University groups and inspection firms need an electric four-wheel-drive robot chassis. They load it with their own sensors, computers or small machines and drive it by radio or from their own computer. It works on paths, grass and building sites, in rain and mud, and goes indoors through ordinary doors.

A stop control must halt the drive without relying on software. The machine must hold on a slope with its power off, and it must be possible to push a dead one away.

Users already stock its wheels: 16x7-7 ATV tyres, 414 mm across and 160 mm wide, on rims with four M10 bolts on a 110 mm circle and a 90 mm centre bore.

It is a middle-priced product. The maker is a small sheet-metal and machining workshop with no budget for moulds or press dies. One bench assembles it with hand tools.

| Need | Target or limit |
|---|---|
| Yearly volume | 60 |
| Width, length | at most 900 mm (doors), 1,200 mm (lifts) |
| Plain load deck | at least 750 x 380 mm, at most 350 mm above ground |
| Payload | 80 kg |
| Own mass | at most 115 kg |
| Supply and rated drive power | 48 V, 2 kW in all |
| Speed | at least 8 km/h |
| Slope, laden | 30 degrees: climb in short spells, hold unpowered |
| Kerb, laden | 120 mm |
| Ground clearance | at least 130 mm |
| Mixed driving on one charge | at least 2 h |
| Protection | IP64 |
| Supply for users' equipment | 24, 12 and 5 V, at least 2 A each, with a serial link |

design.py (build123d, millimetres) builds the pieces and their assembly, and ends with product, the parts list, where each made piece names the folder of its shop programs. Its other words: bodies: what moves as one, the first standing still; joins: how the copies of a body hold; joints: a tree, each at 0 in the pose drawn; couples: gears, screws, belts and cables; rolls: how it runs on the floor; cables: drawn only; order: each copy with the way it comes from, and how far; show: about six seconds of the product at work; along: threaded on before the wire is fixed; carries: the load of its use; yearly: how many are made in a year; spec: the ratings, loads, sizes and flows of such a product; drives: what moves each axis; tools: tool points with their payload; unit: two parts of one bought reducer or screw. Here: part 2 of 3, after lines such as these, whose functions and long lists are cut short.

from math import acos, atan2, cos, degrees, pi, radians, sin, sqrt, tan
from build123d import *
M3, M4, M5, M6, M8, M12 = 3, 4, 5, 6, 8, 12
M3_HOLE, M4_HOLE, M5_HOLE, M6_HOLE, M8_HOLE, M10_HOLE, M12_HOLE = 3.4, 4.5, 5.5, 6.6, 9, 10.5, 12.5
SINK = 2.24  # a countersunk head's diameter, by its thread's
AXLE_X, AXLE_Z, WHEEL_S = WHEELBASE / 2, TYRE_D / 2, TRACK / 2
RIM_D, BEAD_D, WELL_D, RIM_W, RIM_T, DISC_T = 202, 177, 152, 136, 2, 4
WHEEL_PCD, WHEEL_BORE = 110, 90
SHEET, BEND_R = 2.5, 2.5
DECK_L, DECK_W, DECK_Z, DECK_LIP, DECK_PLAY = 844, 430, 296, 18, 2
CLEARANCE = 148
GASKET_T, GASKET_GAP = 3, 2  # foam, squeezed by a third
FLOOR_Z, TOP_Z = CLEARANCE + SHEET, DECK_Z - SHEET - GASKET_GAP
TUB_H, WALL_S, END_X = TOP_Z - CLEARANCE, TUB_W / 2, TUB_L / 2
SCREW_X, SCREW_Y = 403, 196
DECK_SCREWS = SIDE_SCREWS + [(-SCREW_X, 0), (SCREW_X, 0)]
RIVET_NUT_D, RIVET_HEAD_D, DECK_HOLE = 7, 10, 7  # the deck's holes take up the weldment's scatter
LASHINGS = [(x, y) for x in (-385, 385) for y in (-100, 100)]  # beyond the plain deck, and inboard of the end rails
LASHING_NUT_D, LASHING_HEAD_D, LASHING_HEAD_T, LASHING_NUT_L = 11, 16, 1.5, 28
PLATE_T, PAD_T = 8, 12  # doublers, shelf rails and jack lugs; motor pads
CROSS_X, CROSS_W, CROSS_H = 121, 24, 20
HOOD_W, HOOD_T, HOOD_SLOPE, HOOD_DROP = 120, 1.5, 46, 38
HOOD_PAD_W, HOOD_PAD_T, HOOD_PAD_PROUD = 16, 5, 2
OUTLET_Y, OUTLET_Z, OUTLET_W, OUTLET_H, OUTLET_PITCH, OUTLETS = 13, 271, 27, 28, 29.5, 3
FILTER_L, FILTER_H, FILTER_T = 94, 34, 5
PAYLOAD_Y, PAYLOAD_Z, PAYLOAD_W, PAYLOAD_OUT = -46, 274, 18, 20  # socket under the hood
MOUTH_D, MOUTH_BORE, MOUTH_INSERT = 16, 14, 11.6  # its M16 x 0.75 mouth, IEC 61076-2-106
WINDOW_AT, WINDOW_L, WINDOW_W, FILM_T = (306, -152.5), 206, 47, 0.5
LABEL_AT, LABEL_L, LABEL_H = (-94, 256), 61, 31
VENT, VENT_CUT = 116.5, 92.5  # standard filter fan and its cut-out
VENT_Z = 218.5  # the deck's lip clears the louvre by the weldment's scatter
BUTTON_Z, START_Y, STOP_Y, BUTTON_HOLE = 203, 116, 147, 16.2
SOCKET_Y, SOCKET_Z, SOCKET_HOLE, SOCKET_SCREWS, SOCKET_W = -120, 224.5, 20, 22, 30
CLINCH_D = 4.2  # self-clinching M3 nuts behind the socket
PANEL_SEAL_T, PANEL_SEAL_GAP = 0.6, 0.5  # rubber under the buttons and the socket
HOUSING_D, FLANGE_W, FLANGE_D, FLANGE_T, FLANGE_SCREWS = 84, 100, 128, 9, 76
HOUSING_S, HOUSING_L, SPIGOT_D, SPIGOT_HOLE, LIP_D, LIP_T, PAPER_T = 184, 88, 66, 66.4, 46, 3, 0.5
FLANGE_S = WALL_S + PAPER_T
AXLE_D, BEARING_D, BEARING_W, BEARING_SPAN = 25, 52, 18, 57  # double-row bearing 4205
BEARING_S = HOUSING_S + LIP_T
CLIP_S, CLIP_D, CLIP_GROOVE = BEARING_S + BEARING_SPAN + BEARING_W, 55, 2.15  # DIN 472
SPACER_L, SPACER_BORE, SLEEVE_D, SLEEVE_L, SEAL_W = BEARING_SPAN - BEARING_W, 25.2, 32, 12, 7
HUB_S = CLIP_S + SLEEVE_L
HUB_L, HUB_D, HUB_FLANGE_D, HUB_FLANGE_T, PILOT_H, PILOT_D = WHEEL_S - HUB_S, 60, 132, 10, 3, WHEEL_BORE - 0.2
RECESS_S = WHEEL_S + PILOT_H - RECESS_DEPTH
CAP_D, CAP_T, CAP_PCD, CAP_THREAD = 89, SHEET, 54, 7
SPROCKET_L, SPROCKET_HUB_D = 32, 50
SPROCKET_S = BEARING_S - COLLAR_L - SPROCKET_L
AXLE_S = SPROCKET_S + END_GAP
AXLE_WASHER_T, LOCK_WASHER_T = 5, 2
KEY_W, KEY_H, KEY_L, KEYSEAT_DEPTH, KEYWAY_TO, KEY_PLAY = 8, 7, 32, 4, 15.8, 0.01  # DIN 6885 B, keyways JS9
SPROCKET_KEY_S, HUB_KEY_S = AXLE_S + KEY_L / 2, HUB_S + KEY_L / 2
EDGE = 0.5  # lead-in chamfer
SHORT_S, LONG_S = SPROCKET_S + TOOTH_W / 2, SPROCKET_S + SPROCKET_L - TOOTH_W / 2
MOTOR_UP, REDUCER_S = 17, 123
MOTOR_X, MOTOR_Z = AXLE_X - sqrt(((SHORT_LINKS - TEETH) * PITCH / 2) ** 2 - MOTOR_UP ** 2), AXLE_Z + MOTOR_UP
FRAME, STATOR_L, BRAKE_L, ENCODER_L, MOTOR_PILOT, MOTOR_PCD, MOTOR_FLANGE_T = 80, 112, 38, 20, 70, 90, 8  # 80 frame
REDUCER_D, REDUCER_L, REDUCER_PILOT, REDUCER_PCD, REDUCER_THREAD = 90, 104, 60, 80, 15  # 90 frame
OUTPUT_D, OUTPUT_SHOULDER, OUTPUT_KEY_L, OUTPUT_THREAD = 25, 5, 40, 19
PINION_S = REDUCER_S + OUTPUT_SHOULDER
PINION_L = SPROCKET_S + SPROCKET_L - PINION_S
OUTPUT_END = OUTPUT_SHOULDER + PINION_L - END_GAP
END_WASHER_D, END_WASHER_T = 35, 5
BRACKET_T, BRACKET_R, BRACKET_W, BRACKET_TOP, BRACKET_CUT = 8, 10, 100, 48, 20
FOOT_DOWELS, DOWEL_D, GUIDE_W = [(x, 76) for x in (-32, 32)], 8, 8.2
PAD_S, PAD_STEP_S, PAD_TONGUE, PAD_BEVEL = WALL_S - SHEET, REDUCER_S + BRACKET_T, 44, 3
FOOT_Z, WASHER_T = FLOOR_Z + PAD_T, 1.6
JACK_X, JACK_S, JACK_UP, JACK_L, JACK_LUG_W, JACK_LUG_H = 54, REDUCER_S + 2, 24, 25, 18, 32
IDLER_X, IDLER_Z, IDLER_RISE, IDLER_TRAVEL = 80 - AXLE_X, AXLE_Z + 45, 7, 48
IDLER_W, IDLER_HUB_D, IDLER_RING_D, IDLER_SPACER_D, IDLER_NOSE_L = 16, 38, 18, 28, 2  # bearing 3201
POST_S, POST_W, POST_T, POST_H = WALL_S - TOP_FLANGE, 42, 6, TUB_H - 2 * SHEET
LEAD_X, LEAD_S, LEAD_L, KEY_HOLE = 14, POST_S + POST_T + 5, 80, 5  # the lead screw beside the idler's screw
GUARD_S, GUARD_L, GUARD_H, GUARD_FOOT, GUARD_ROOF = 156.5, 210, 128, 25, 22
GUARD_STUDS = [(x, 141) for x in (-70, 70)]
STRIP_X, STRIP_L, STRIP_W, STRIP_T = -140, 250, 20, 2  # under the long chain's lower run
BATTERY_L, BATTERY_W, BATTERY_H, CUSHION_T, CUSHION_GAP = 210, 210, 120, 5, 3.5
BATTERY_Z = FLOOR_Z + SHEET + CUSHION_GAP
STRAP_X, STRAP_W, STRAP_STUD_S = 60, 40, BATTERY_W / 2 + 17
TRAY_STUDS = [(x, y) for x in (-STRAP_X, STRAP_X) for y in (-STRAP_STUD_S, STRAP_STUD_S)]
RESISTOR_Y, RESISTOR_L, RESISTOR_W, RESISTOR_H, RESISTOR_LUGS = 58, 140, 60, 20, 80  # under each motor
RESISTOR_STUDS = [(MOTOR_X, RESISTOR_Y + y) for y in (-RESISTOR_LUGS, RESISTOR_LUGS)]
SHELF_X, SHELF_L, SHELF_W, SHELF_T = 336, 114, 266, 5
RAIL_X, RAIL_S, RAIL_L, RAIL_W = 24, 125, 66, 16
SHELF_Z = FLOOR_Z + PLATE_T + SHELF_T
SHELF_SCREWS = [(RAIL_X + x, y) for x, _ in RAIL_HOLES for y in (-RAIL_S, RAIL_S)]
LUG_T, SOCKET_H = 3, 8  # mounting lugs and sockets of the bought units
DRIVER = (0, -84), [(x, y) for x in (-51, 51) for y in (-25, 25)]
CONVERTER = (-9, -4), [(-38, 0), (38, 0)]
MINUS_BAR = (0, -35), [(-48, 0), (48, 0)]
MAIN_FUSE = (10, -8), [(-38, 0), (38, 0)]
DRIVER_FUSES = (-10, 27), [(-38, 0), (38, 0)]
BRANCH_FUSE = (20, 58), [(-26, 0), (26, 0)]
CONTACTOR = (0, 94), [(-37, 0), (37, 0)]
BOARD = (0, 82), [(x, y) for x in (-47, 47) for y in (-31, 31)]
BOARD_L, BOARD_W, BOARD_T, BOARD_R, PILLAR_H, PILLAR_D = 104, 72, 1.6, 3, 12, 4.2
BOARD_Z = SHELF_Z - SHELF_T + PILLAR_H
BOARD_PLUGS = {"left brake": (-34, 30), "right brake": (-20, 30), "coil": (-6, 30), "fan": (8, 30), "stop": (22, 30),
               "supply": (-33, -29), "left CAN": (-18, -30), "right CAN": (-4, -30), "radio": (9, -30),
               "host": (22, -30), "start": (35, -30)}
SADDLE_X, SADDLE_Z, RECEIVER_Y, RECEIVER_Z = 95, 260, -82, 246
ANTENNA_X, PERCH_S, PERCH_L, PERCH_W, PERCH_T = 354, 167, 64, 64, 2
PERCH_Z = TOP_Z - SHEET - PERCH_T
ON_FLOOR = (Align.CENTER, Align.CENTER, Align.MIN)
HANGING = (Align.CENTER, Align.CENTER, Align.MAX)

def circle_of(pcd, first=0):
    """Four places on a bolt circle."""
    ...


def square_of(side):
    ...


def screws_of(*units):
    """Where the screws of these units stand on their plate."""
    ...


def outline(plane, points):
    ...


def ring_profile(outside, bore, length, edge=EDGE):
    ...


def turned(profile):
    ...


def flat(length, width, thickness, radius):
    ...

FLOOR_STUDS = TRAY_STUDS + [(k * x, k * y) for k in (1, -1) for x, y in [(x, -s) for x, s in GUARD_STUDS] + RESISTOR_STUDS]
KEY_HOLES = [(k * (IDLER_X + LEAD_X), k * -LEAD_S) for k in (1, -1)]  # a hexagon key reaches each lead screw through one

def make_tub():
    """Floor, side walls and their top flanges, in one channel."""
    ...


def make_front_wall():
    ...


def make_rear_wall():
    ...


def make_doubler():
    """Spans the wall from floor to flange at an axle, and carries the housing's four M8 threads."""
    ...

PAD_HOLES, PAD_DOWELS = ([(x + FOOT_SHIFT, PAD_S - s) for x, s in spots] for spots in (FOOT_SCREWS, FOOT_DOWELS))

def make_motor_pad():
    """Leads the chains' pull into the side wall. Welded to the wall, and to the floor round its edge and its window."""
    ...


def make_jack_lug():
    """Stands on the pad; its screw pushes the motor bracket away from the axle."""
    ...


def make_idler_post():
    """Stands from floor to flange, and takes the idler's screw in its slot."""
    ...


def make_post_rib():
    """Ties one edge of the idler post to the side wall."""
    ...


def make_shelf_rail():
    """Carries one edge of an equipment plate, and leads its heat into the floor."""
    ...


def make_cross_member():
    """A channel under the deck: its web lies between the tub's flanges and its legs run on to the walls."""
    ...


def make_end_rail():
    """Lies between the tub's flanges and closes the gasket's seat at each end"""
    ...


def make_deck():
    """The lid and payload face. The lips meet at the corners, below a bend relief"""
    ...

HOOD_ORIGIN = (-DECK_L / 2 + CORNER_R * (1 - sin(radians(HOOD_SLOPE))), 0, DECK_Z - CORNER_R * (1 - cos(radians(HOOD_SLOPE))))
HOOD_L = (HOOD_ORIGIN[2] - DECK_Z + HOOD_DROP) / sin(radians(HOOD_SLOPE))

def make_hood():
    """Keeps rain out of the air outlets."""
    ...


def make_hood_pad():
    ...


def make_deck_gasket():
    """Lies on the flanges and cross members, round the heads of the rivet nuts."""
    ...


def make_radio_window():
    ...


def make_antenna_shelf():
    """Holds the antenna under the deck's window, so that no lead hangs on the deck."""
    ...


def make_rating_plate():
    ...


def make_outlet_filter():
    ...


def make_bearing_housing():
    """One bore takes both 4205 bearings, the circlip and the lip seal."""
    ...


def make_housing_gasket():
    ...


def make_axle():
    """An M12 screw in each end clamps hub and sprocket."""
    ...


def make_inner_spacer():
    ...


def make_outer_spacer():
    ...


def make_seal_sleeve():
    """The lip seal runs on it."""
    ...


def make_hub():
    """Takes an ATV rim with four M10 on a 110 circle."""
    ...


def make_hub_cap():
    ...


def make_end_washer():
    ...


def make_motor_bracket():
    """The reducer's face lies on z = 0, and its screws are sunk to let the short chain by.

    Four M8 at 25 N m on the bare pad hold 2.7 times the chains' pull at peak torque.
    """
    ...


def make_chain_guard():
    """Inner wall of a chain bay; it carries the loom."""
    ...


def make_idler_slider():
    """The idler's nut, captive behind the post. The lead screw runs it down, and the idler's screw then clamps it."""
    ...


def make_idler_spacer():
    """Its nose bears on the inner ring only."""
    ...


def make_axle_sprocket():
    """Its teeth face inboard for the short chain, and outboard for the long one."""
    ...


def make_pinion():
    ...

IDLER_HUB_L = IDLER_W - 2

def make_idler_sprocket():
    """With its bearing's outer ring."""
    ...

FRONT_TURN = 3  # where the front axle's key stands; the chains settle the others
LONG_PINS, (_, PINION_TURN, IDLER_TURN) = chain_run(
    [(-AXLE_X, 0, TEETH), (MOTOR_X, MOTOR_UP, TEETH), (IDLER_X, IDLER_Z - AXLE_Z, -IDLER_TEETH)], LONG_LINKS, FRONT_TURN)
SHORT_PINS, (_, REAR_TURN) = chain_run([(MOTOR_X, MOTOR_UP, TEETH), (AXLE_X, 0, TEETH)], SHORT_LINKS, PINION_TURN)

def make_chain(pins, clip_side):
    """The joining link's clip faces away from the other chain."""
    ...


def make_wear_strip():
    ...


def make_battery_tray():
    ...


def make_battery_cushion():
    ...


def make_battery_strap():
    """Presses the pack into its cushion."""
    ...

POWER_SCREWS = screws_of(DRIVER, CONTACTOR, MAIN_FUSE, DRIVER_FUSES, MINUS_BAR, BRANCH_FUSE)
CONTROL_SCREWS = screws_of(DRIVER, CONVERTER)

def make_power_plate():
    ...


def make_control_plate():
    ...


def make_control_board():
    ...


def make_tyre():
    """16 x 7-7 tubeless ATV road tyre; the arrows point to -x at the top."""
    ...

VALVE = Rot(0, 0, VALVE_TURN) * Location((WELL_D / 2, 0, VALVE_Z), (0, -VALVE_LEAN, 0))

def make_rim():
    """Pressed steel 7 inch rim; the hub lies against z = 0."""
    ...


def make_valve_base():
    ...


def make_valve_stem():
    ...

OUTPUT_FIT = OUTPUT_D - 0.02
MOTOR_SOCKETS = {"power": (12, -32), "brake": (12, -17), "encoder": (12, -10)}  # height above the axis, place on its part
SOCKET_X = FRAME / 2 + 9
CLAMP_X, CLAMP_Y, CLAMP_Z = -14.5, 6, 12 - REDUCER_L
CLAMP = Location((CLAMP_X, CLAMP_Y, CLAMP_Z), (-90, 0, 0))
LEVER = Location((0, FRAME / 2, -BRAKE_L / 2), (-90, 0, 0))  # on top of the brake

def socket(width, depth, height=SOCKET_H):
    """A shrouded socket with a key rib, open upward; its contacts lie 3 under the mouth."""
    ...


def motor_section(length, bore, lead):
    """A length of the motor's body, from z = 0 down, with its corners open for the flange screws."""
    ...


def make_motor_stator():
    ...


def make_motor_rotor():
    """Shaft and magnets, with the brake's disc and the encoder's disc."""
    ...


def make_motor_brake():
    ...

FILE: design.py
def make_brake_lever():
    """A quarter turn takes its cam past centre and holds the brake open, so that the dead robot can be pushed."""
    with BuildPart() as lever:
        add(turned([(0, -9), (4, -9), (4, 0), (7, 0), (7, 8), (6, 9), (0, 9)]))
        with Locations((0, 0, -5)):
            Cylinder(7, 4, arc_size=90, align=None, rotation=(180, 0, 90))
        with BuildSketch(Plane.XY.offset(4)):
            SlotCenterPoint((0, -14), (0, 0), 8)
        extrude(amount=4)
    return lever.part


def make_motor_encoder():
    with BuildPart() as encoder:
        add(motor_section(ENCODER_L, 44, "encoder"))
        with Locations((0, 0, -ENCODER_L)):
            Cylinder(FRAME / 3, ENCODER_L / 2, align=ON_FLOOR)
    return encoder.part


def make_reducer_case():
    with BuildPart() as case:
        Cylinder(REDUCER_D / 2, REDUCER_L, align=HANGING)
        chamfer(case.edges().group_by(Axis.Z)[-1], 1.5)
        Cylinder(REDUCER_PILOT / 2 - 0.02, 4, align=ON_FLOOR)
        chamfer(case.edges().group_by(Axis.Z)[-1], EDGE)
        with BuildSketch(Plane.XY.offset(-REDUCER_L)):
            RectangleRounded(REDUCER_D + 0.4, REDUCER_D + 0.4, 8)
        extrude(amount=32)
        add(turned([(0, 4), (17.55, 4), (17.55, -34), (35, -34), (35, -64), (16.05, -64), (16.05, 22 - REDUCER_L),
                    (24, 22 - REDUCER_L), (24, 4 - REDUCER_L), (MOTOR_PILOT / 2, 4 - REDUCER_L), (MOTOR_PILOT / 2, -REDUCER_L),
                    (0, -REDUCER_L)]), mode=Mode.SUBTRACT)
        with Locations(CLAMP):
            Cylinder(9 / 2, FRAME, align=ON_FLOOR, mode=Mode.SUBTRACT)  # the key reaches the clamp screw here
        with Locations(*circle_of(REDUCER_PCD, 45)):
            Hole(M6 / 2, REDUCER_THREAD)
        with Locations((0, 0, -REDUCER_L)), Locations(*circle_of(MOTOR_PCD, 45)):
            Hole(M5 / 2, 12)
    return case.part


def make_reducer_output():
    """Planet carriers and keyed shaft."""
    with BuildPart() as output:
        add(turned([(0, OUTPUT_END), (OUTPUT_FIT / 2 - EDGE, OUTPUT_END), (OUTPUT_FIT / 2, OUTPUT_END - EDGE),
                    (OUTPUT_FIT / 2, OUTPUT_SHOULDER), (17.5, OUTPUT_SHOULDER), (17.5, -34.2), (34, -34.2), (34, -63.8),
                    (5, -63.8), (5, -50), (0, -50)]))
        with BuildSketch(Plane.YZ):
            with Locations((0, (OUTPUT_SHOULDER + OUTPUT_END) / 2)):
                SlotOverall(OUTPUT_KEY_L, KEY_W, rotation=90)
        extrude(amount=OUTPUT_D / 2 - KEYSEAT_DEPTH + KEY_H)
        with Locations((0, 0, OUTPUT_END)):
            Hole(M8 / 2, OUTPUT_THREAD)
    return output.part


def make_reducer_input():
    """Sun pinion and the keyed clamp hub for the motor's shaft."""
    with BuildPart() as sun:
        add(turned([(0, -51), (4.5, -51), (4.5, -64.2), (16, -64.2), (16, 19 - REDUCER_L), (23, 19 - REDUCER_L),
                    (23, 5 - REDUCER_L), (9.5, 5 - REDUCER_L), (9.5, 33 - REDUCER_L), (0, 33 - REDUCER_L)]))
        with Locations((0, 0, -REDUCER_L)):
            Box(12.3, 6.04, 33, align=(Align.MIN, Align.CENTER, Align.MIN), mode=Mode.SUBTRACT)
            Box(FRAME, 1.5, 30, align=(Align.MAX, Align.CENTER, Align.MIN), mode=Mode.SUBTRACT)
        with Locations(CLAMP):
            Cylinder(7.5 / 2, FRAME, align=ON_FLOOR, mode=Mode.SUBTRACT)
            Hole(M4_HOLE / 2, CLAMP_Y)
            Hole(M4 / 2)
    return sun.part


# ---------------------------------------------------------------- bought: electrics

def unit(layout, length, width, height, sockets=(), posts=()):
    """A box on mounting lugs, with sockets (x, y, width, depth) and terminal posts (x, y) on its top."""
    screws = layout[1]
    with BuildPart() as box:
        with BuildSketch():
            RectangleRounded(2 * screws[-1][0] + 10, width, 3)
            with Locations(*screws):
                Circle(M4_HOLE / 2, mode=Mode.SUBTRACT)
        extrude(amount=LUG_T)
        with BuildSketch():
            RectangleRounded(length, width, 3)
        extrude(amount=height)
        for x, y, *size in sockets:
            with Locations((x, y, height)):
                add(socket(*size))
        for x, y in posts:
            with Locations((x, y, height)):
                Cylinder(6.5, SOCKET_H - 3, align=ON_FLOOR)
    return box.part


DRIVER_H, CONVERTER_H, CONTACTOR_H, HOLDER_H = 32, 28, 50, 18
DRIVER_SOCKETS = {"supply": (30, -16, 14, 24), "motor": (-28, -18, 18, 18), "encoder": (-32, 20, 16, 12),
                  "resistor": (-4, 20, 14, 14), "CAN": (12, 22, 12, 10)}
CONVERTER_SOCKETS = {"in": (-20, -18, 12, 12), "board": (-20, 18, 12, 12), "payload": (18, 0, 14, 16)}
CONTACTOR_POSTS, COIL_SOCKET = [(-16, 6), (16, 6)], (0, -14, 14, 10)
FUSE_POSTS, BRANCH_POSTS, BAR_POSTS = [(-20, 0), (20, 0)], [(-11, 0), (11, 0)], [(x, 0) for x in (-33, -11, 11, 33)]
TWIN_POSTS = [(-20, 0), (20, -9), (20, 9)]
RECEIVER_SOCKETS = [(22, 7, 7), (22, -5, 7)]
# Two sockets of different kinds stand on a ledge on the pack's left side, between the straps.
BATTERY_SOCKETS, LEDGE_L, LEDGE_W, LEDGE_H = {"main": (-13, 40, 16), "charge": (24, 12, 12)}, 70, 18, 50
GRIP_POCKET, GRIP_BAR = (64, 120, 30), (16, 120, 8)


def make_motor_driver():
    with BuildPart() as driver:
        add(unit(DRIVER, 90, 70, DRIVER_H, DRIVER_SOCKETS.values()))
        with Locations((0, 0, DRIVER_H / 2 + 1)), GridLocations(7, 70, 12, 2):
            Box(4, 8, DRIVER_H - 8, mode=Mode.SUBTRACT)  # cooling ribs
    return driver.part


def make_power_module():
    return unit(CONVERTER, 64, 64, CONVERTER_H, CONVERTER_SOCKETS.values())


def make_contactor():
    return unit(CONTACTOR, 60, 46, CONTACTOR_H, [COIL_SOCKET], CONTACTOR_POSTS)


def make_main_fuse():
    return unit(MAIN_FUSE, 62, 26, HOLDER_H, posts=FUSE_POSTS)


def make_driver_fuses():
    return unit(DRIVER_FUSES, 62, 36, HOLDER_H, posts=TWIN_POSTS)


def make_minus_bar():
    return unit(MINUS_BAR, 84, 22, HOLDER_H, posts=BAR_POSTS)


def make_branch_fuse():
    return unit(BRANCH_FUSE, 40, 20, HOLDER_H, posts=BRANCH_POSTS)


def make_brake_resistor():
    """Lies along y; the floor takes its heat."""
    with BuildPart() as resistor:
        with BuildSketch():
            RectangleRounded(RESISTOR_W, 2 * RESISTOR_LUGS + 16, 3)
            with GridLocations(0, 2 * RESISTOR_LUGS, 1, 2):
                Circle(M6_HOLE / 2, mode=Mode.SUBTRACT)
        extrude(amount=LUG_T)
        Box(RESISTOR_W, RESISTOR_L, RESISTOR_H, align=ON_FLOOR)
        with Locations((0, 0, RESISTOR_H)), GridLocations(8, 0, 7, 1):
            Box(4, RESISTOR_L, 2, align=HANGING, mode=Mode.SUBTRACT)  # cooling ribs
    return resistor.part


def make_battery():
    """Its handle is sunk in its top, between the straps."""
    with BuildPart() as battery:
        with BuildSketch():
            RectangleRounded(BATTERY_L, BATTERY_W, 4)
        extrude(amount=BATTERY_H)
        fillet(battery.edges().group_by(Axis.Z)[-1], 3)
        with Locations((0, 0, BATTERY_H)):
            Box(*GRIP_POCKET, align=HANGING, mode=Mode.SUBTRACT)
            Box(*GRIP_BAR, align=HANGING)
        with Locations((0, -(BATTERY_W + LEDGE_W) / 2, LEDGE_H)):
            Box(LEDGE_L, LEDGE_W, LEDGE_H / 2, align=HANGING)
            for x, *size in BATTERY_SOCKETS.values():
                with Locations((x, 0)):
                    add(socket(*size))
    return battery.part


def make_receiver():
    """Taped to the wall by z = 0; its sockets open toward +x."""
    with BuildPart() as receiver:
        add(flat(44, 26, 14, 3))
        with Locations(*RECEIVER_SOCKETS):
            Box(6, 7, 7, mode=Mode.SUBTRACT)
    return receiver.part


def make_antenna():
    return flat(50, 14, 1, 2)


def make_loom_clip():
    with BuildPart() as clip:
        with BuildSketch(Plane.YZ):
            RectangleRounded(28, 21, 2, align=(Align.MIN, Align.CENTER))
            with Locations((14, 0)):
                RectangleRounded(24, 17, 1, mode=Mode.SUBTRACT)
            with Locations((24, 9.5)):
                Rectangle(1, 3, mode=Mode.SUBTRACT)  # the arm springs open here
        extrude(amount=6, both=True)
    return clip.part


# The pieces of the end walls stand out along +z from the wall's outer face.
VENT_T, COLLAR_DEPTH, FAN_W, FAN_T, SLATS, SLAT_PITCH = 8, 14, 92, 25, 12, 8.5
VENT_SEAL_T, VENT_SEAL_GAP = 1.5, 1  # foam


def make_vent_louvre():
    slat = [(-5, VENT_T), (-3.4, VENT_T), (5, 3.6), (5, 2.2), (3.4, 2.2), (-5, 6.6)]
    catch = [(FAN_W / 2 - 1, -SHEET - 0.1), (VENT_CUT / 2 + 0.6, -SHEET - 0.1), (FAN_W / 2, -SHEET - 3),
             (FAN_W / 2 - 1, -SHEET - 3)]
    with BuildPart() as louvre:
        add(flat(VENT, VENT, VENT_T, 2))
        chamfer(louvre.edges().group_by(Axis.Z)[-1], 1)
        with Locations((0, -1, 2)):
            Box(VENT - 7, SLATS * SLAT_PITCH, VENT_T, align=ON_FLOOR, mode=Mode.SUBTRACT)
        with BuildSketch():
            RectangleRounded(FAN_W, FAN_W, 3)
        extrude(amount=-COLLAR_DEPTH)
        Box(FAN_W - 4, FAN_W - 4, 2 * COLLAR_DEPTH, mode=Mode.SUBTRACT)
        add(vent_seal(VENT_SEAL_GAP), mode=Mode.SUBTRACT)
        for k in range(SLATS):
            y = (k - (SLATS - 1) / 2) * SLAT_PITCH + 0.5
            extrude(outline(Plane.YZ, [(y + u, z) for u, z in slat]), VENT / 2 - 2, both=True)
        for side in (1, -1):
            extrude(outline(Plane.XZ, [(side * x, z) for x, z in catch]), 6, both=True)
        with Locations((0, 0, -0.5)), GridLocations(FAN_W, 13, 2, 2):
            Box(6, 1, COLLAR_DEPTH - 3, align=HANGING, mode=Mode.SUBTRACT)
    return louvre.part


def vent_seal(thickness):
    with BuildPart() as seal:
        with BuildSketch():
            RectangleRounded(VENT - 6, VENT - 6, 3)
            RectangleRounded(VENT - 16, VENT - 16, 1, mode=Mode.SUBTRACT)
        extrude(amount=thickness)
    return seal.part


def make_vent_seal():
    return vent_seal(VENT_SEAL_T)


def make_vent_mat():
    """Fills the louvre's collar, so that no air passes it by."""
    with BuildPart() as mat:
        Box(FAN_W - 4, FAN_W - 4, COLLAR_DEPTH, align=ON_FLOOR)
    return mat.part


def make_fan_frame():
    with BuildPart() as frame:
        add(flat(FAN_W, FAN_W, FAN_T, 5))
        Hole(FAN_W / 2 - 2)
        Cylinder(17, 3, align=ON_FLOOR)
        Cylinder(12, FAN_T - 6, align=ON_FLOOR)
        with PolarLocations(0, 2, angular_range=180):
            Box(FAN_W - 2, 4, 2, align=ON_FLOOR)
    return frame.part


def make_fan_impeller():
    with BuildPart() as impeller:
        add(turned([(12.1, 3.3), (17, 3.3), (17, FAN_T - 3), (0, FAN_T - 3), (0, FAN_T - 5.8), (12.1, FAN_T - 5.8)]))
        with PolarLocations(28, 7), Locations((0, 0, FAN_T / 2)):
            Box(27, 20, 1.2, rotation=(45, 0, 0))
    return impeller.part


BUTTON_BACK, STOP_TRAVEL, START_TRAVEL = 30, 4, 2


def button_body(bezel_d, bezel_h, travel):
    """A 16 mm panel switch; the plunger's foot moves in its chamber."""
    return turned([(0, -BUTTON_BACK), (7, -BUTTON_BACK), (7, -12), (8, -12), (8, 0), (bezel_d / 2, 0), (bezel_d / 2, bezel_h - 1),
                   (bezel_d / 2 - 1, bezel_h), (5.05, bezel_h), (5.05, -2), (6.5, -2), (6.5, -4 - travel), (0, -4 - travel)])


def plunger(head):
    return turned([(0, -4), (6.3, -4), (6.3, -2), (5, -2), *head])


def make_stop_body():
    return button_body(20, 7, STOP_TRAVEL)


def make_stop_mushroom():
    return plunger([(5, 11.5), (12.5, 11.5), (13.5, 12.5), (13.5, 19), (12, 21.5), (7, 23), (0, 23.5)])


def make_start_body():
    return button_body(18, 2, START_TRAVEL)


def make_start_button():
    return plunger([(5, 4.2), (7.5, 4.2), (7.5, 7), (6.5, 8), (0, 8.5)])


def make_charge_socket():
    with BuildPart() as inlet:
        add(flat(SOCKET_W, SOCKET_W, LUG_T, 4))
        add(turned([(0, -18), (9.8, -18), (9.8, 0), (10.5, 0), (10.5, 10), (9.7, 11), (8, 11), (8, 4), (0, 4)]))
        with Locations((0, 0, 4)):
            Cylinder(6.5, 6, align=ON_FLOOR)
            with PolarLocations(4, 3, start_angle=30):
                Cylinder(1.2, 6, align=ON_FLOOR, mode=Mode.SUBTRACT)  # sleeved contacts, since the pack keeps them live
            with Locations((0, 8)):
                Box(2, 3, 6, align=ON_FLOOR)
        with Locations(*square_of(SOCKET_SCREWS)):
            Hole(M3_HOLE / 2)
    return inlet.part


def make_payload_socket():
    """An elbow whose keyed M16 mouth opens downward. Its top stands in the notch of the deck's front lip, so that
    a deck turned half round doesn't seat."""
    half, r, bore, insert = PAYLOAD_W / 2, MOUTH_D / 2, MOUTH_BORE / 2, MOUTH_INSERT / 2
    with BuildPart() as elbow:
        Cylinder(8, 12, align=HANGING)
        side_view = [(-half, 0), (half, 0), (half, 8), (-3, PAYLOAD_OUT), (-half, PAYLOAD_OUT)]
        extrude(outline(Plane.YZ, side_view), half, both=True)
        with Locations(Location((0, -half, 11), (90, 0, 0))):
            add(turned([(0, 0), (r, 0), (r, 8 - EDGE), (r - EDGE, 8), (bore, 8), (bore, 1), (insert, 1), (insert, 7), (0, 7)]))
            with Locations((insert - 0.5, 0, 1)):
                Box(2, 1.5, 6, align=ON_FLOOR, mode=Mode.SUBTRACT)
    return elbow.part


def make_socket_seal():
    with BuildPart() as seal:
        add(flat(SOCKET_W, SOCKET_W, PANEL_SEAL_T, 4))
        Hole(SOCKET_HOLE / 2)
        with Locations(*square_of(SOCKET_SCREWS)):
            Hole(M3 / 2)
    return seal.part


def make_button_seal():
    return turned([(8, 0), (9, 0), (9, PANEL_SEAL_T), (8, PANEL_SEAL_T)])


# ---------------------------------------------------------------- bought: standard parts

def shank(d, length):
    tip = min(0.12 * d, 0.6)
    return [(0, -length), (d / 2 - tip, -length), (d / 2, tip - length), (d / 2, 0)]


def socketed(profile, key, top, depth):
    with BuildPart() as screw:
        revolve(outline(Plane.XZ, profile), Axis.Z)
        with BuildSketch(Plane.XY.offset(top)):
            RegularPolygon(key / 2, 6, major_radius=False)
        extrude(amount=-depth, mode=Mode.SUBTRACT)
    return screw.part


def make_cap_screw(d, length):
    head, key = {3: (5.5, 2.5), 4: (7, 3), 5: (8.5, 4), 6: (10, 5), 8: (13, 6)}[d]
    return socketed(shank(d, length) + [(head / 2, 0), (head / 2, 0.9 * d), (0.45 * head, d), (0, d)], key, d, 0.55 * d)


def make_button_screw(d, length):
    head, key, high = {5: (9.5, 3), 10: (17.5, 6)}[d] + (0.55 * d,)
    with BuildPart() as screw:
        with BuildSketch(Plane.XZ):
            with BuildLine():
                Polyline((0.22 * head, high), (0, high), *shank(d, length), (head / 2, 0), (head / 2, 0.15 * high))
                RadiusArc((0.22 * head, high), (head / 2, 0.15 * high), 0.55 * head)
            make_face()
        revolve(axis=Axis.Z)
        with BuildSketch(Plane.XY.offset(high)):
            RegularPolygon(key / 2, 6, major_radius=False)
        extrude(amount=-0.6 * high, mode=Mode.SUBTRACT)
    return screw.part


def make_pan_screw(d, length):
    head, high = {3: (5.6, 2.4)}[d]
    with BuildPart() as screw:
        add(turned(shank(d, length) + [(head / 2, 0), (head / 2, 0.45 * high), (0.42 * head, 0.8 * high),
                                       (0.3 * head, high), (0, high)]))
        with Locations((0, 0, high)), PolarLocations(0, 2, angular_range=180):
            Box(0.55 * head, 0.12 * head, 0.6 * high, align=HANGING, mode=Mode.SUBTRACT)
    return screw.part


def make_sunk_screw(d, length):
    head, key = SINK * d / 2, {3: 2, 6: 4}[d]
    return socketed(shank(d, length)[:-1] + [(d / 2, d / 2 - head), (head, 0), (0, 0)], key, 0, 0.4 * d)


def make_nut(d, flats, high, collar=0):
    with BuildPart() as nut:
        with BuildSketch():
            RegularPolygon(flats / 2, 6, major_radius=False)
        extrude(amount=high)
        add(turned(ring_profile(1.16 * flats, d / 2, high, 0.08 * flats if high > 4 else 0.5)), mode=Mode.INTERSECT)
        if collar:
            Cylinder(0.47 * flats, high + collar, align=ON_FLOOR)
        Hole(d / 2)
    return nut.part


def make_hex_screw(d, length):
    flats, high = {6: (10, 4), 8: (13, 5.3), 12: (18, 7.5)}[d]
    with BuildPart() as screw:
        add(make_nut(d, flats, high))
        add(turned(shank(d, length) + [(d / 2, high), (0, high)]))
    return screw.part


def make_ring(outside, bore, length, edge=0.2):
    return turned(ring_profile(outside, bore, length, edge))


def make_circlip():
    with BuildPart() as clip:
        with BuildSketch():
            Circle(CLIP_D / 2)
            with Locations((0, 0.8)):
                Circle(CLIP_D / 2 - 3.9, mode=Mode.SUBTRACT)
            with Locations((0, CLIP_D / 2)):
                Rectangle(12, 16, mode=Mode.SUBTRACT)
            with Locations((0, CLIP_D / 2 - 6)), GridLocations(16, 0, 2, 1):
                Circle(3.2)
                Circle(1.25, mode=Mode.SUBTRACT)
        extrude(amount=2)
    return clip.part


def make_lip_seal():
    r, lip = BEARING_D / 2 + 0.1, SLEEVE_D / 2
    return turned([(r - EDGE, 0), (r, EDGE), (r, SEAL_W), (lip + 1, SEAL_W), (lip + 1, 4), (lip - 0.25, 2), (lip + 0.8, 0.8),
                   (lip + 2.2, 0.8), (lip + 2.4, 5), (r - 2, 5), (r - 2, 0)])


def make_key():
    with BuildPart() as key:
        Box(KEY_H, KEY_W, KEY_L, align=(Align.MIN, Align.CENTER, Align.CENTER))
    return key.part


def make_dowel(d, length):
    return turned([(0, 0), (0.4 * d, 0), (d / 2, 0.1 * d), (d / 2, length - 0.1 * d), (0.4 * d, length), (0, length)])


def make_rivet_nut():
    r, head, length = RIVET_NUT_D / 2, RIVET_HEAD_D / 2, 16
    return turned([(0, -length), (r - EDGE, -length), (r, EDGE - length), (r, 0), (head, 0), (head, GASKET_GAP),
                   (M5 / 2, GASKET_GAP), (M5 / 2, 2 - length), (0, 2 - length)])


def make_lashing_nut():
    """Takes a lashing eye; its closed end keeps water out of the tub."""
    r, head, length = LASHING_NUT_D / 2, LASHING_HEAD_D / 2, LASHING_NUT_L
    return turned([(0, -length), (r - EDGE, -length), (r, EDGE - length), (r, 0), (head, 0), (head, LASHING_HEAD_T),
                   (M8 / 2, LASHING_HEAD_T), (M8 / 2, 3 - length), (0, 3 - length)])


def make_clinch_nut():
    return turned([(M3 / 2, -0.9), (CLINCH_D / 2, -0.9), (CLINCH_D / 2, 0), (3.15, 0), (3.15, 1.5), (M3 / 2, 1.5)])


def make_stud():
    return turned([(0, 0), (3, 0), (3, 15.4), (2.4, 16), (0, 16)])


def make_standoff(d, outside, high):
    return turned([(d / 2, 0), (outside / 2, 0), (outside / 2, high), (d / 2, high)])


# ---------------------------------------------------------------- places

SIDES = [Location(), Rot(0, 0, 180)]  # left side and rear bay, right side and front bay
FLIP = Rot(180, 0, 0)
TREAD_TURNS = [20, 0, 28, 12]


def outward(x, s, z=AXLE_Z):
    """A place on the left side whose +z points out of the body."""
    return Location((x, -s, z), (90, 0, 0))


def on_axles(s, turning=True):
    """Left rear, left front, right front and right rear; the first and third lie near the motors."""
    axles = [(AXLE_X, REAR_TURN), (-AXLE_X, FRONT_TURN)]
    return [side * outward(x, s) * Rot(0, 0, turn * turning) for side in SIDES for x, turn in axles]


def on_motors(s, turn=0):
    return [side * outward(MOTOR_X, s, MOTOR_Z) * Rot(0, 0, turn) for side in SIDES]


def on_pads(spots, z):
    return [side * Pos(MOTOR_X + x, y - PAD_S, z) for side in SIDES for x, y in spots]


def on_jacks(x):
    """On the jack screws' axes, with +z toward the motor."""
    return [side * Plane((MOTOR_X + x, -JACK_S, FOOT_Z + JACK_UP), x_dir=(0, -1, 0), z_dir=(-1, 0, 0)).location for side in SIDES]


def on_idlers(s, z=IDLER_Z):
    return [side * outward(IDLER_X, s, z) for side in SIDES]


def on_shelf(side, x, y, z=SHELF_Z):
    return SIDES[side] * Pos(SHELF_X + x, y, z)


def on_rear(y, z, out=0):
    return Plane((END_X + out, y, z), x_dir=(0, 1, 0), z_dir=(1, 0, 0)).location


def on_front(y, z, out=0):
    return SIDES[1] * on_rear(y, z, out)


def around(places, spots):
    return [place * Pos(*spot) for place in places for spot in spots]


MOTOR_S = REDUCER_S - REDUCER_L
LEVERS = [place * LEVER for place in on_motors(MOTOR_S - STATOR_L)]
HOOD = Pos(HOOD_ORIGIN) * Rot(0, 0, 180) * Rot(0, HOOD_SLOPE, 0)
BUTTONS_AND_SOCKET = [on_rear(STOP_Y, BUTTON_Z), on_rear(START_Y, BUTTON_Z), on_front(PAYLOAD_Y, PAYLOAD_Z),
                      on_front(STOP_Y, BUTTON_Z)]
STOPS = [on_end(STOP_Y, BUTTON_Z, PANEL_SEAL_GAP) for on_end in (on_rear, on_front)]
FAN_OUT = -COLLAR_DEPTH - FAN_T
KEY_X = AXLE_D / 2 - KEYSEAT_DEPTH
RECEIVER = Plane((END_X - SHEET, RECEIVER_Y, RECEIVER_Z), x_dir=(0, 0, 1), z_dir=(-1, 0, 0)).location
SOCKET_GRIP = LUG_T + PANEL_SEAL_GAP + SHEET
SOCKET_SPOTS = around([on_rear(SOCKET_Y, SOCKET_Z, PANEL_SEAL_GAP + LUG_T)], square_of(SOCKET_SCREWS))

if __name__ == "__main__":
    doubler, pad, cross_member, end_rail = make_doubler(), make_motor_pad(), make_cross_member(), make_end_rail()
    jack_lug, post, post_rib, dowel = make_jack_lug(), make_idler_post(), make_post_rib(), make_dowel(DOWEL_D, 20)
    rivet_nut, stud, button_seal = make_rivet_nut(), make_stud(), make_button_seal()
    lashing_nut, stop_body, stop_mushroom = make_lashing_nut(), make_stop_body(), make_stop_mushroom()
    shelf_rail, pillar, socket_nut = make_shelf_rail(), make_standoff(M3, PILLAR_D, PILLAR_H), make_clinch_nut()
    housing, paper, axle, hub, cap = make_bearing_housing(), make_housing_gasket(), make_axle(), make_hub(), make_hub_cap()
    inner_ring, outer_ring = make_ring(33.6, AXLE_D, BEARING_W, 0.6), make_ring(BEARING_D, 34.2, BEARING_W, 0.6)
    inner_spacer, outer_spacer, sleeve = make_inner_spacer(), make_outer_spacer(), make_seal_sleeve()
    circlip, seal, key = make_circlip(), make_lip_seal(), make_key()

    axle_washer, lock_washer = make_ring(35, 13, AXLE_WASHER_T), make_ring(19.5, 13, LOCK_WASHER_T)
    tyre, rim, valve_base, valve_stem = make_tyre(), make_rim(), make_valve_base(), make_valve_stem()
    axle_sprocket, pinion, end_washer = make_axle_sprocket(), make_pinion(), make_end_washer()
    long_chain, short_chain, strip = make_chain(LONG_PINS, 1), make_chain(SHORT_PINS, -1), make_wear_strip()
    bracket, case, output, sun = make_motor_bracket(), make_reducer_case(), make_reducer_output(), make_reducer_input()
    stator, rotor, brake, encoder = make_motor_stator(), make_motor_rotor(), make_motor_brake(), make_motor_encoder()
    lever, resistor, guard, clip = make_brake_lever(), make_brake_resistor(), make_chain_guard(), make_loom_clip()
    idler, idler_ring = make_idler_sprocket(), make_ring(IDLER_RING_D, M12, IDLER_W)
    idler_spacer, slider, lead_screw = make_idler_spacer(), make_idler_slider(), make_cap_screw(5, LEAD_L)
    strap, driver, m4x16 = make_battery_strap(), make_motor_driver(), make_cap_screw(4, 16)
    m8x20, m5x12, reducer_screw = make_cap_screw(8, 20), make_cap_screw(5, 12), make_sunk_screw(6, 20)
    axle_screw, idler_screw = make_hex_screw(12, 25), make_hex_screw(12, 40)
    pinion_screw, jack_screw, m6_nut = make_hex_screw(8, 20), make_hex_screw(6, JACK_L), make_nut(6, 10, 5.2)
    m5x16, m4x8, m3x6 = make_cap_screw(5, 16), make_cap_screw(4, 8), make_cap_screw(3, 6)
    wheel_bolt, wheel_nut, deck_screw = make_button_screw(10, 30), make_nut(10, 16, 8.4, 3), make_button_screw(5, 12)
    cap_screw, socket_screw, washer = make_sunk_screw(3, 8), make_pan_screw(3, 8), make_ring(16, 8.4, WASHER_T)
    stud_nut, panel_nut = make_nut(6, 10, 5.2, 1.8), make_nut(16, 19, 3)
    axle_ends = on_axles(RECESS_S) + [place * FLIP for place in on_axles(SPROCKET_S)]
    sprockets = [place * Pos(0, 0, SPROCKET_L) * FLIP if k % 2 else place for k, place in enumerate(on_axles(SPROCKET_S))]
    ribs = [place * Pos(POST_T - POST_W / 2, 0) * Rot(0, -90, 0) for place in on_idlers(POST_S + POST_T, CLEARANCE + TUB_H / 2)]
    unit_screws = [on_shelf(side, x, y, SHELF_Z + LUG_T)
                   for side, spots in enumerate((CONTROL_SCREWS, POWER_SCREWS)) for x, y in spots]
    bearings = around(on_axles(BEARING_S), [(0, 0, 0), (0, 0, BEARING_SPAN)])

    assembly = Compound(children=[
        Pos(0, 0, CLEARANCE) * make_tub(),  # Tub-1
        SIDES[1] * Pos(END_X, 0, CLEARANCE) * make_front_wall(),  # Front wall-1
        Pos(END_X, 0, CLEARANCE) * make_rear_wall(),  # Rear wall-1
        *[place * doubler for place in on_axles(WALL_S - SHEET - PLATE_T, False)],  # Doubler
        *[side * Pos(MOTOR_X, -PAD_S, FLOOR_Z) * pad for side in SIDES],  # Motor pad
        *[place * jack_lug for place in on_jacks(JACK_X + PLATE_T)],  # Jack lug
        *[place * post for place in on_idlers(POST_S, FLOOR_Z)],  # Idler post
        *[place * post_rib for place in ribs],  # Post rib
        *[side * Pos(CROSS_X, 0, TOP_Z) * cross_member for side in SIDES],  # Cross member
        *[side * Pos(SCREW_X, 0, TOP_Z - SHEET) * end_rail for side in SIDES[::-1]],  # End rail
        *[Pos(x, y, TOP_Z) * rivet_nut for x, y in DECK_SCREWS],  # Rivet nut
        *[Pos(x, y, CLEARANCE) * stud for x, y in FLOOR_STUDS],  # Floor stud
        *[on_shelf(side, RAIL_X, y, FLOOR_Z) * shelf_rail for side in (0, 1) for y in (-RAIL_S, RAIL_S)],  # Shelf rail
        Pos(0, 0, TOP_Z) * make_deck_gasket(),  # Deck gasket-1
        Pos(0, 0, DECK_Z) * make_deck(),  # Deck-1
        HOOD * make_hood(),  # Hood-1
        HOOD * Pos(HOOD_L + HOOD_PAD_PROUD - HOOD_PAD_W / 2, 0, -HOOD_T - HOOD_PAD_T) * make_hood_pad(),  # Hood pad-1
        *[Pos(x, y, DECK_Z) * deck_screw for x, y in DECK_SCREWS],  # Deck screw
        *[Pos(x, y, DECK_Z) * lashing_nut for x, y in LASHINGS],  # Lashing nut
        Pos(*WINDOW_AT, DECK_Z) * make_radio_window(),  # Radio window-1
        Pos(ANTENNA_X, -PERCH_S, PERCH_Z) * make_antenna_shelf(),  # Antenna shelf-1
        Pos(ANTENNA_X, WINDOW_AT[1], PERCH_Z - 1) * make_antenna(),  # Antenna-1
        on_front(-LABEL_AT[0], LABEL_AT[1]) * make_rating_plate(),  # Rating plate-1
        on_front(OUTLET_Y, OUTLET_Z, -SHEET - FILTER_T) * make_outlet_filter(),  # Outlet filter-1
        on_front(PAYLOAD_Y, PAYLOAD_Z, PANEL_SEAL_GAP) * make_payload_socket(),  # Payload socket-1

        *[place * housing for place in on_axles(HOUSING_S, False)],  # Bearing housing
        *[place * paper for place in on_axles(WALL_S, False)],  # Housing gasket
        *[place * m8x20 for place in around(on_axles(FLANGE_S + FLANGE_T, False), square_of(FLANGE_SCREWS))],  # Housing screw
        *[place * outer_ring for place in bearings],  # Bearing outer ring
        *[place * inner_ring for place in bearings],  # Bearing inner ring
        *[place * outer_spacer for place in on_axles(BEARING_S + BEARING_W)],  # Outer spacer
        *[place * inner_spacer for place in on_axles(BEARING_S + BEARING_W)],  # Inner spacer
        *[place * circlip for place in on_axles(CLIP_S, False)],  # Circlip
        *[place * seal for place in on_axles(HOUSING_S + HOUSING_L - SEAL_W)],  # Lip seal
        *[place * sleeve for place in on_axles(CLIP_S)],  # Seal sleeve
        *[place * axle for place in on_axles(AXLE_S)],  # Axle
        *[place * Pos(KEY_X, 0) * key for place in on_axles(SPROCKET_KEY_S)],  # Sprocket key
        *[place * Pos(KEY_X, 0) * key for place in on_axles(HUB_KEY_S)],  # Hub key
        *[place * hub for place in on_axles(HUB_S)],  # Hub
        *[place * axle_washer for place in axle_ends],  # Axle washer
        *[place * Pos(0, 0, AXLE_WASHER_T) * lock_washer for place in axle_ends],  # Lock washer
        *[place * Pos(0, 0, AXLE_WASHER_T + LOCK_WASHER_T) * axle_screw for place in axle_ends],  # Axle screw
        *[place * cap for place in on_axles(WHEEL_S + PILOT_H)],  # Hub cap
        *[place * cap_screw for place in around(on_axles(WHEEL_S + PILOT_H + CAP_T), circle_of(CAP_PCD))],  # Cap screw
        *[place * rim for place in on_axles(WHEEL_S)],  # Rim
        *[Location(place.position, (90, 0, turn)) * tyre for place, turn in zip(on_axles(WHEEL_S), TREAD_TURNS)],  # Tyre
        *[place * VALVE * valve_base for place in on_axles(WHEEL_S)],  # Valve base
        *[place * VALVE * valve_stem for place in on_axles(WHEEL_S)],  # Valve stem
        *[place * wheel_bolt for place in around(on_axles(WHEEL_S + DISC_T), circle_of(WHEEL_PCD))],  # Wheel bolt
        *[place * FLIP * wheel_nut for place in around(on_axles(WHEEL_S - HUB_FLANGE_T), circle_of(WHEEL_PCD))],  # Wheel nut

        *[place * axle_sprocket for place in sprockets],  # Axle sprocket
        *[side * outward(0, LONG_S) * long_chain for side in SIDES],  # Long chain
        *[side * outward(0, SHORT_S) * short_chain for side in SIDES],  # Short chain
        *[place * bracket for place in on_motors(REDUCER_S)],  # Motor bracket
        *[place * dowel for place in on_pads(PAD_DOWELS, FLOOR_Z)],  # Guide dowel
        *[place * washer for place in on_pads(PAD_HOLES, FOOT_Z + BRACKET_T)],  # Bracket washer
        *[place * m8x20 for place in on_pads(PAD_HOLES, FOOT_Z + BRACKET_T + WASHER_T)],  # Bracket screw
        *[place * FLIP * jack_screw for place in on_jacks(BRACKET_W / 2 + JACK_L)],  # Jack screw
        *[place * FLIP * m6_nut for place in on_jacks(JACK_X + PLATE_T)],  # Jack nut
        *[place * case for place in on_motors(REDUCER_S)],  # Reducer case
        *[place * output for place in on_motors(REDUCER_S, PINION_TURN)],  # Reducer output
        *[place * sun for place in on_motors(REDUCER_S)],  # Reducer input
        *[place * CLAMP * m4x16 for place in on_motors(REDUCER_S)],  # Clamp screw
        *[place * reducer_screw for place in around(on_motors(PAD_STEP_S), circle_of(REDUCER_PCD, 45))],  # Reducer screw
        *[place * stator for place in on_motors(MOTOR_S)],  # Motor stator
        *[place * rotor for place in on_motors(MOTOR_S)],  # Motor rotor
        *[place * brake for place in on_motors(MOTOR_S - STATOR_L)],  # Motor brake
        *[place * lever for place in LEVERS],  # Brake lever
        *[place * encoder for place in on_motors(MOTOR_S - STATOR_L - BRAKE_L)],  # Motor encoder
        *[place * FLIP * m5x16 for place in around(on_motors(MOTOR_S - MOTOR_FLANGE_T), circle_of(MOTOR_PCD, 45))],  # Motor screw
        *[place * pinion for place in on_motors(PINION_S, PINION_TURN)],  # Pinion
        *[place * end_washer for place in on_motors(PINION_S + PINION_L)],  # End washer
        *[place * pinion_screw for place in on_motors(PINION_S + PINION_L + END_WASHER_T)],  # Pinion screw
        *[side * Pos(0, -GUARD_S, FLOOR_Z) * guard for side in SIDES],  # Chain guard
        *[side * Pos(x, -s, FLOOR_Z + SHEET) * stud_nut for side in SIDES for x, s in GUARD_STUDS],  # Guard nut
        *[side * Pos(x, SHEET - GUARD_S, SADDLE_Z) * clip for side in SIDES for x in (-SADDLE_X, SADDLE_X)],  # Loom clip
        *[side * Pos(STRIP_X, -LONG_S, FLOOR_Z) * strip for side in SIDES],  # Wear strip
        *[place * Rot(0, 0, IDLER_TURN) * idler for place in on_idlers(LONG_S - IDLER_HUB_L / 2)],  # Idler sprocket
        *[place * idler_ring for place in on_idlers(LONG_S - IDLER_W / 2)],  # Idler inner ring
        *[place * FLIP * idler_spacer for place in on_idlers(POST_S)],  # Idler spacer
        *[place * FLIP * idler_screw for place in on_idlers(LONG_S - IDLER_W / 2)],  # Idler screw
        *[place * slider for place in on_idlers(POST_S + POST_T)],  # Idler slider
        *[Pos(x, y, TOP_Z - SHEET - M5) * lead_screw for x, y in KEY_HOLES],  # Lead screw

        Pos(0, 0, FLOOR_Z) * make_battery_tray(),  # Battery tray-1
        Pos(0, 0, FLOOR_Z + SHEET) * make_battery_cushion(),  # Battery cushion-1
        Pos(0, 0, BATTERY_Z) * make_battery(),  # Battery-1
        *[Pos(x, 0, FLOOR_Z + SHEET) * strap for x in (-STRAP_X, STRAP_X)],  # Battery strap
        *[Pos(x, y, FLOOR_Z + 2 * SHEET) * stud_nut for x, y in TRAY_STUDS],  # Strap nut
        on_shelf(0, 0, 0, SHELF_Z - SHELF_T) * make_control_plate(),  # Control plate-1
        on_shelf(1, 0, 0, SHELF_Z - SHELF_T) * make_power_plate(),  # Power plate-1
        *[on_shelf(side, x, y) * m5x12 for side in (0, 1) for x, y in SHELF_SCREWS],  # Plate screw
        *[on_shelf(side, *DRIVER[0]) * driver for side in (0, 1)],  # Motor driver
        *[side * Pos(MOTOR_X, RESISTOR_Y, FLOOR_Z) * resistor for side in SIDES],  # Brake resistor
        *[side * Pos(x, y, FLOOR_Z + LUG_T) * m6_nut for side in SIDES for x, y in RESISTOR_STUDS],  # Resistor nut
        on_shelf(0, *CONVERTER[0]) * make_power_module(),  # Power module-1
        on_shelf(1, *CONTACTOR[0]) * make_contactor(),  # Contactor-1
        on_shelf(1, *MAIN_FUSE[0]) * make_main_fuse(),  # Main fuse-1
        on_shelf(1, *DRIVER_FUSES[0]) * make_driver_fuses(),  # Driver fuses-1
        on_shelf(1, *MINUS_BAR[0]) * make_minus_bar(),  # Minus bar-1
        on_shelf(1, *BRANCH_FUSE[0]) * make_branch_fuse(),  # Branch fuse-1
        *[place * m4x8 for place in unit_screws],  # Unit screw
        *[on_shelf(0, x, y, SHELF_Z - SHELF_T) * pillar for x, y in screws_of(BOARD)],  # Board standoff
        on_shelf(0, *BOARD[0], BOARD_Z) * make_control_board(),  # Control board-1
        *[on_shelf(0, x, y, BOARD_Z + BOARD_T) * m3x6 for x, y in screws_of(BOARD)],  # Board screw
        RECEIVER * make_receiver(),  # Receiver-1
        on_rear(0, VENT_Z) * make_vent_louvre(),  # Vent louvre-1
        on_rear(0, VENT_Z) * make_vent_seal(),  # Vent seal-1
        on_rear(0, VENT_Z, -COLLAR_DEPTH) * make_vent_mat(),  # Vent mat-1
        on_rear(0, VENT_Z, FAN_OUT) * make_fan_frame(),  # Fan frame-1
        on_rear(0, VENT_Z, FAN_OUT) * make_fan_impeller(),  # Fan impeller-1
        *[place * stop_body for place in STOPS],  # Stop switch
        *[place * stop_mushroom for place in STOPS],  # Stop mushroom
        on_rear(START_Y, BUTTON_Z, PANEL_SEAL_GAP) * make_start_body(),  # Start switch-1
        on_rear(START_Y, BUTTON_Z, PANEL_SEAL_GAP) * make_start_button(),  # Start button-1
        *[place * Pos(0, 0, -SHEET) * FLIP * panel_nut for place in BUTTONS_AND_SOCKET],  # Panel nut
        *[place * button_seal for place in BUTTONS_AND_SOCKET],  # Button seal
        on_rear(SOCKET_Y, SOCKET_Z, PANEL_SEAL_GAP) * make_charge_socket(),  # Charge socket-1
        on_rear(SOCKET_Y, SOCKET_Z) * make_socket_seal(),  # Socket seal-1
        *[place * socket_screw for place in SOCKET_SPOTS],  # Socket screw
        *[place * Pos(0, 0, -SOCKET_GRIP) * FLIP * socket_nut for place in SOCKET_SPOTS],  # Socket nut
    ])


# ---------------------------------------------------------------- wiring
# Rails
#   48 V, 48 A rated and 110 A peak: pack -> 125 A main fuse -> 150 A contactor -> driver fuses (25 mm2); back by the minus bar.
#   48 V, 55 A peak: a 60 A fuse -> each driver (10 mm2 pair).
#   48 V, 10 A: main fuse -> branch fuse -> power module (1.5 mm2 pair). Charging, 54.6 V 5 A: socket -> the pack's own port.
#   24 V, 2.2 A: power module -> control board, which makes its own 5 V and 3.3 V.
#   24 V 2.5 A, 12 V 5 A and 5 V 3 A: power module -> poles 1 to 3 of the payload socket, each with its own return on
#     poles 4 to 6 (6 x 0.5 mm2). Poles 7 and 8 are the board's TX and RX, whose ground joins pole 4.
# Loads
#   Motors, 25 A rated and 55 A peak: their drivers, by 3 x 6 mm2. Encoders and Hall tracks: their drivers, by shielded pairs.
#   Brake resistors, 26 A peak: each driver's chopper, by 2 x 2.5 mm2. From 57 V they take what a full pack can't; on a
#     long descent the controller slows the robot to keep them at their 200 W. The thermistor in each, whose pair shares the
#     cable, makes it slow the robot from 50 degrees Celsius and halt it at 60.
#   Brakes (0.75 A each), contactor coil (0.3 A) and fan (0.3 A): a switch each on the control board, by a pair.
#   Stop buttons: normally closed, in series in the 24 V to the drivers' enable inputs, the coil and the brakes. So either
#     blocks both drivers at once, cuts their supply and lets the brakes close. Two more cores in the coil's cable run on
#     from its plug to the front button.
#   Start button: latching, on the power module's remote input, through the board. Drivers: CAN and enable from the board.
#   Receiver: 5 V and SBUS from the board, coaxial lead to the antenna under the deck's window.

def cable(d, colour, *corners):
    """A lead along straight runs between these corners, each rounded to three and a half diameters."""
    corners = [Vector(c) for c in corners]
    ways = [(b - a).normalized() for a, b in zip(corners, corners[1:])]
    points = [(corners[0], ways[0])]
    for corner, before, after in zip(corners[1:], ways, ways[1:]):
        radius, half = 3.5 * d, radians(before.get_angle(after)) / 2
        points.append((corner - before * radius * tan(half), before))
        if half > 0.4:
            points.append((corner + (after - before).normalized() * radius * (1 / cos(half) - 1), (before + after).normalized()))
        points.append((corner + after * radius * tan(half), after))
    points.append((corners[-1], ways[-1]))
    return {"d": d, "finish": f"{colour} rubber", "through": [["chassis", list(point), list(way)] for point, way in points]}


def contact(side, layout, height, spot, across=0):
    """The contacts of a socket, or the top of a post, on a unit in an end bay."""
    (x, y), (u, v) = layout[0], spot[:2]
    return on_shelf(side, x + u, y + v + across, SHELF_Z + height + SOCKET_H - 3).position


def at_driver(side, name, across=0):
    return contact(side, DRIVER, DRIVER_H, DRIVER_SOCKETS[name], across)


def at_module(name):
    return contact(0, CONVERTER, CONVERTER_H, CONVERTER_SOCKETS[name])


def at_motor(side, name):
    high, along = MOTOR_SOCKETS[name]
    s = MOTOR_S - {"power": 0, "brake": STATOR_L, "encoder": STATOR_L + BRAKE_L}[name] + along
    return (SIDES[side] * Pos(MOTOR_X + SOCKET_X, -s, MOTOR_Z + high - 3)).position


def at_board(name):
    (x, y), (u, v) = BOARD[0], BOARD_PLUGS[name]
    return on_shelf(0, x + u, y + v, BOARD_Z + BOARD_T).position


def at_battery(name, along=0):
    return Vector(BATTERY_SOCKETS[name][0] + along, -LEDGE_S, BATTERY_Z + LEDGE_H + SOCKET_H - 3)


def over(point, z):
    return Vector(point.X, point.Y, z)


def on_side(side, *points):
    return [(SIDES[side] * Pos(point)).position for point in points]


def bridge(d, colour, start, end, z, *between):
    """Up from one terminal, across at height z, and down to the other."""
    return cable(d, colour, start, over(start, z), *[(x, y, z) for x, y in between], over(end, z), end)


def loom(d, colour, side, s, start, up, down, end, *last):
    """Rises to the height up, passes over one motor's tail and through the clips of a side, and turns inboard over the
    other motor's reducer at the height down."""
    turn = SADDLE_X + s / 3
    lane = on_side(side, (-240, -s, up), (-175, -s, up), (-135, -s, LANE_Z), (turn, -s, LANE_Z), (turn + 46, 42 - s, down))
    return cable(d, colour, start, over(start, up), *lane, *(last or [over(end, down)]), end)


def pack_lead(colour, along, z, turn, crest, end):
    """Forward along the pack's side, under the cross member and over the right motor."""
    start = at_battery("main", along)
    return cable(9, colour, start, over(start, z), (turn, -LEDGE_S, z), (*crest, CREST_Z), over(end, CREST_Z), end)


def resistor_lead(side):
    start, corner, top = on_side(side, (MOTOR_X + RESISTOR_W / 2, -6, FLOOR_Z + 10), (268, -6, FLOOR_Z + 10), (268, -6, 226))
    end = at_driver(side, "resistor")
    return cable(6, "white", start, corner, top, *on_side(side, (290, -50, 226)), over(end, 226), end)


LEDGE_S, LANE_Z, CREST_Z = (BATTERY_W + LEDGE_W) / 2, SADDLE_Z + 4, 276
fuse_in, fuse_out = (contact(1, MAIN_FUSE, HOLDER_H, post) for post in FUSE_POSTS)
twin_in, right_fused, left_fused = (contact(1, DRIVER_FUSES, HOLDER_H, post) for post in TWIN_POSTS)
branch_out, branch_in = (contact(1, BRANCH_FUSE, HOLDER_H, post) for post in BRANCH_POSTS)
switched, unswitched = (contact(1, CONTACTOR, CONTACTOR_H, post) for post in CONTACTOR_POSTS)
coil = contact(1, CONTACTOR, CONTACTOR_H, COIL_SOCKET)
stop_tap, front_stop = coil + (-2.5, 0, 0), on_front(STOP_Y, BUTTON_Z, PANEL_SEAL_GAP - BUTTON_BACK).position
minus = [contact(1, MINUS_BAR, HOLDER_H, post) for post in BAR_POSTS]
stop_back, start_back = (Vector(END_X + PANEL_SEAL_GAP - BUTTON_BACK, y, BUTTON_Z) for y in (STOP_Y, START_Y))
payload_power, payload_data = (on_front(PAYLOAD_Y + y, PAYLOAD_Z, PANEL_SEAL_GAP - 12).position for y in (3, -3))
fan_top = Vector(END_X + FAN_OUT + FAN_T / 2, 30, VENT_Z + FAN_W / 2)
radio, aerial = ((RECEIVER * Pos(x - 3, y, z)).position for x, y, z in RECEIVER_SOCKETS)
antenna_lead = Vector(ANTENNA_X + 20, WINDOW_AT[1], PERCH_Z - 1)
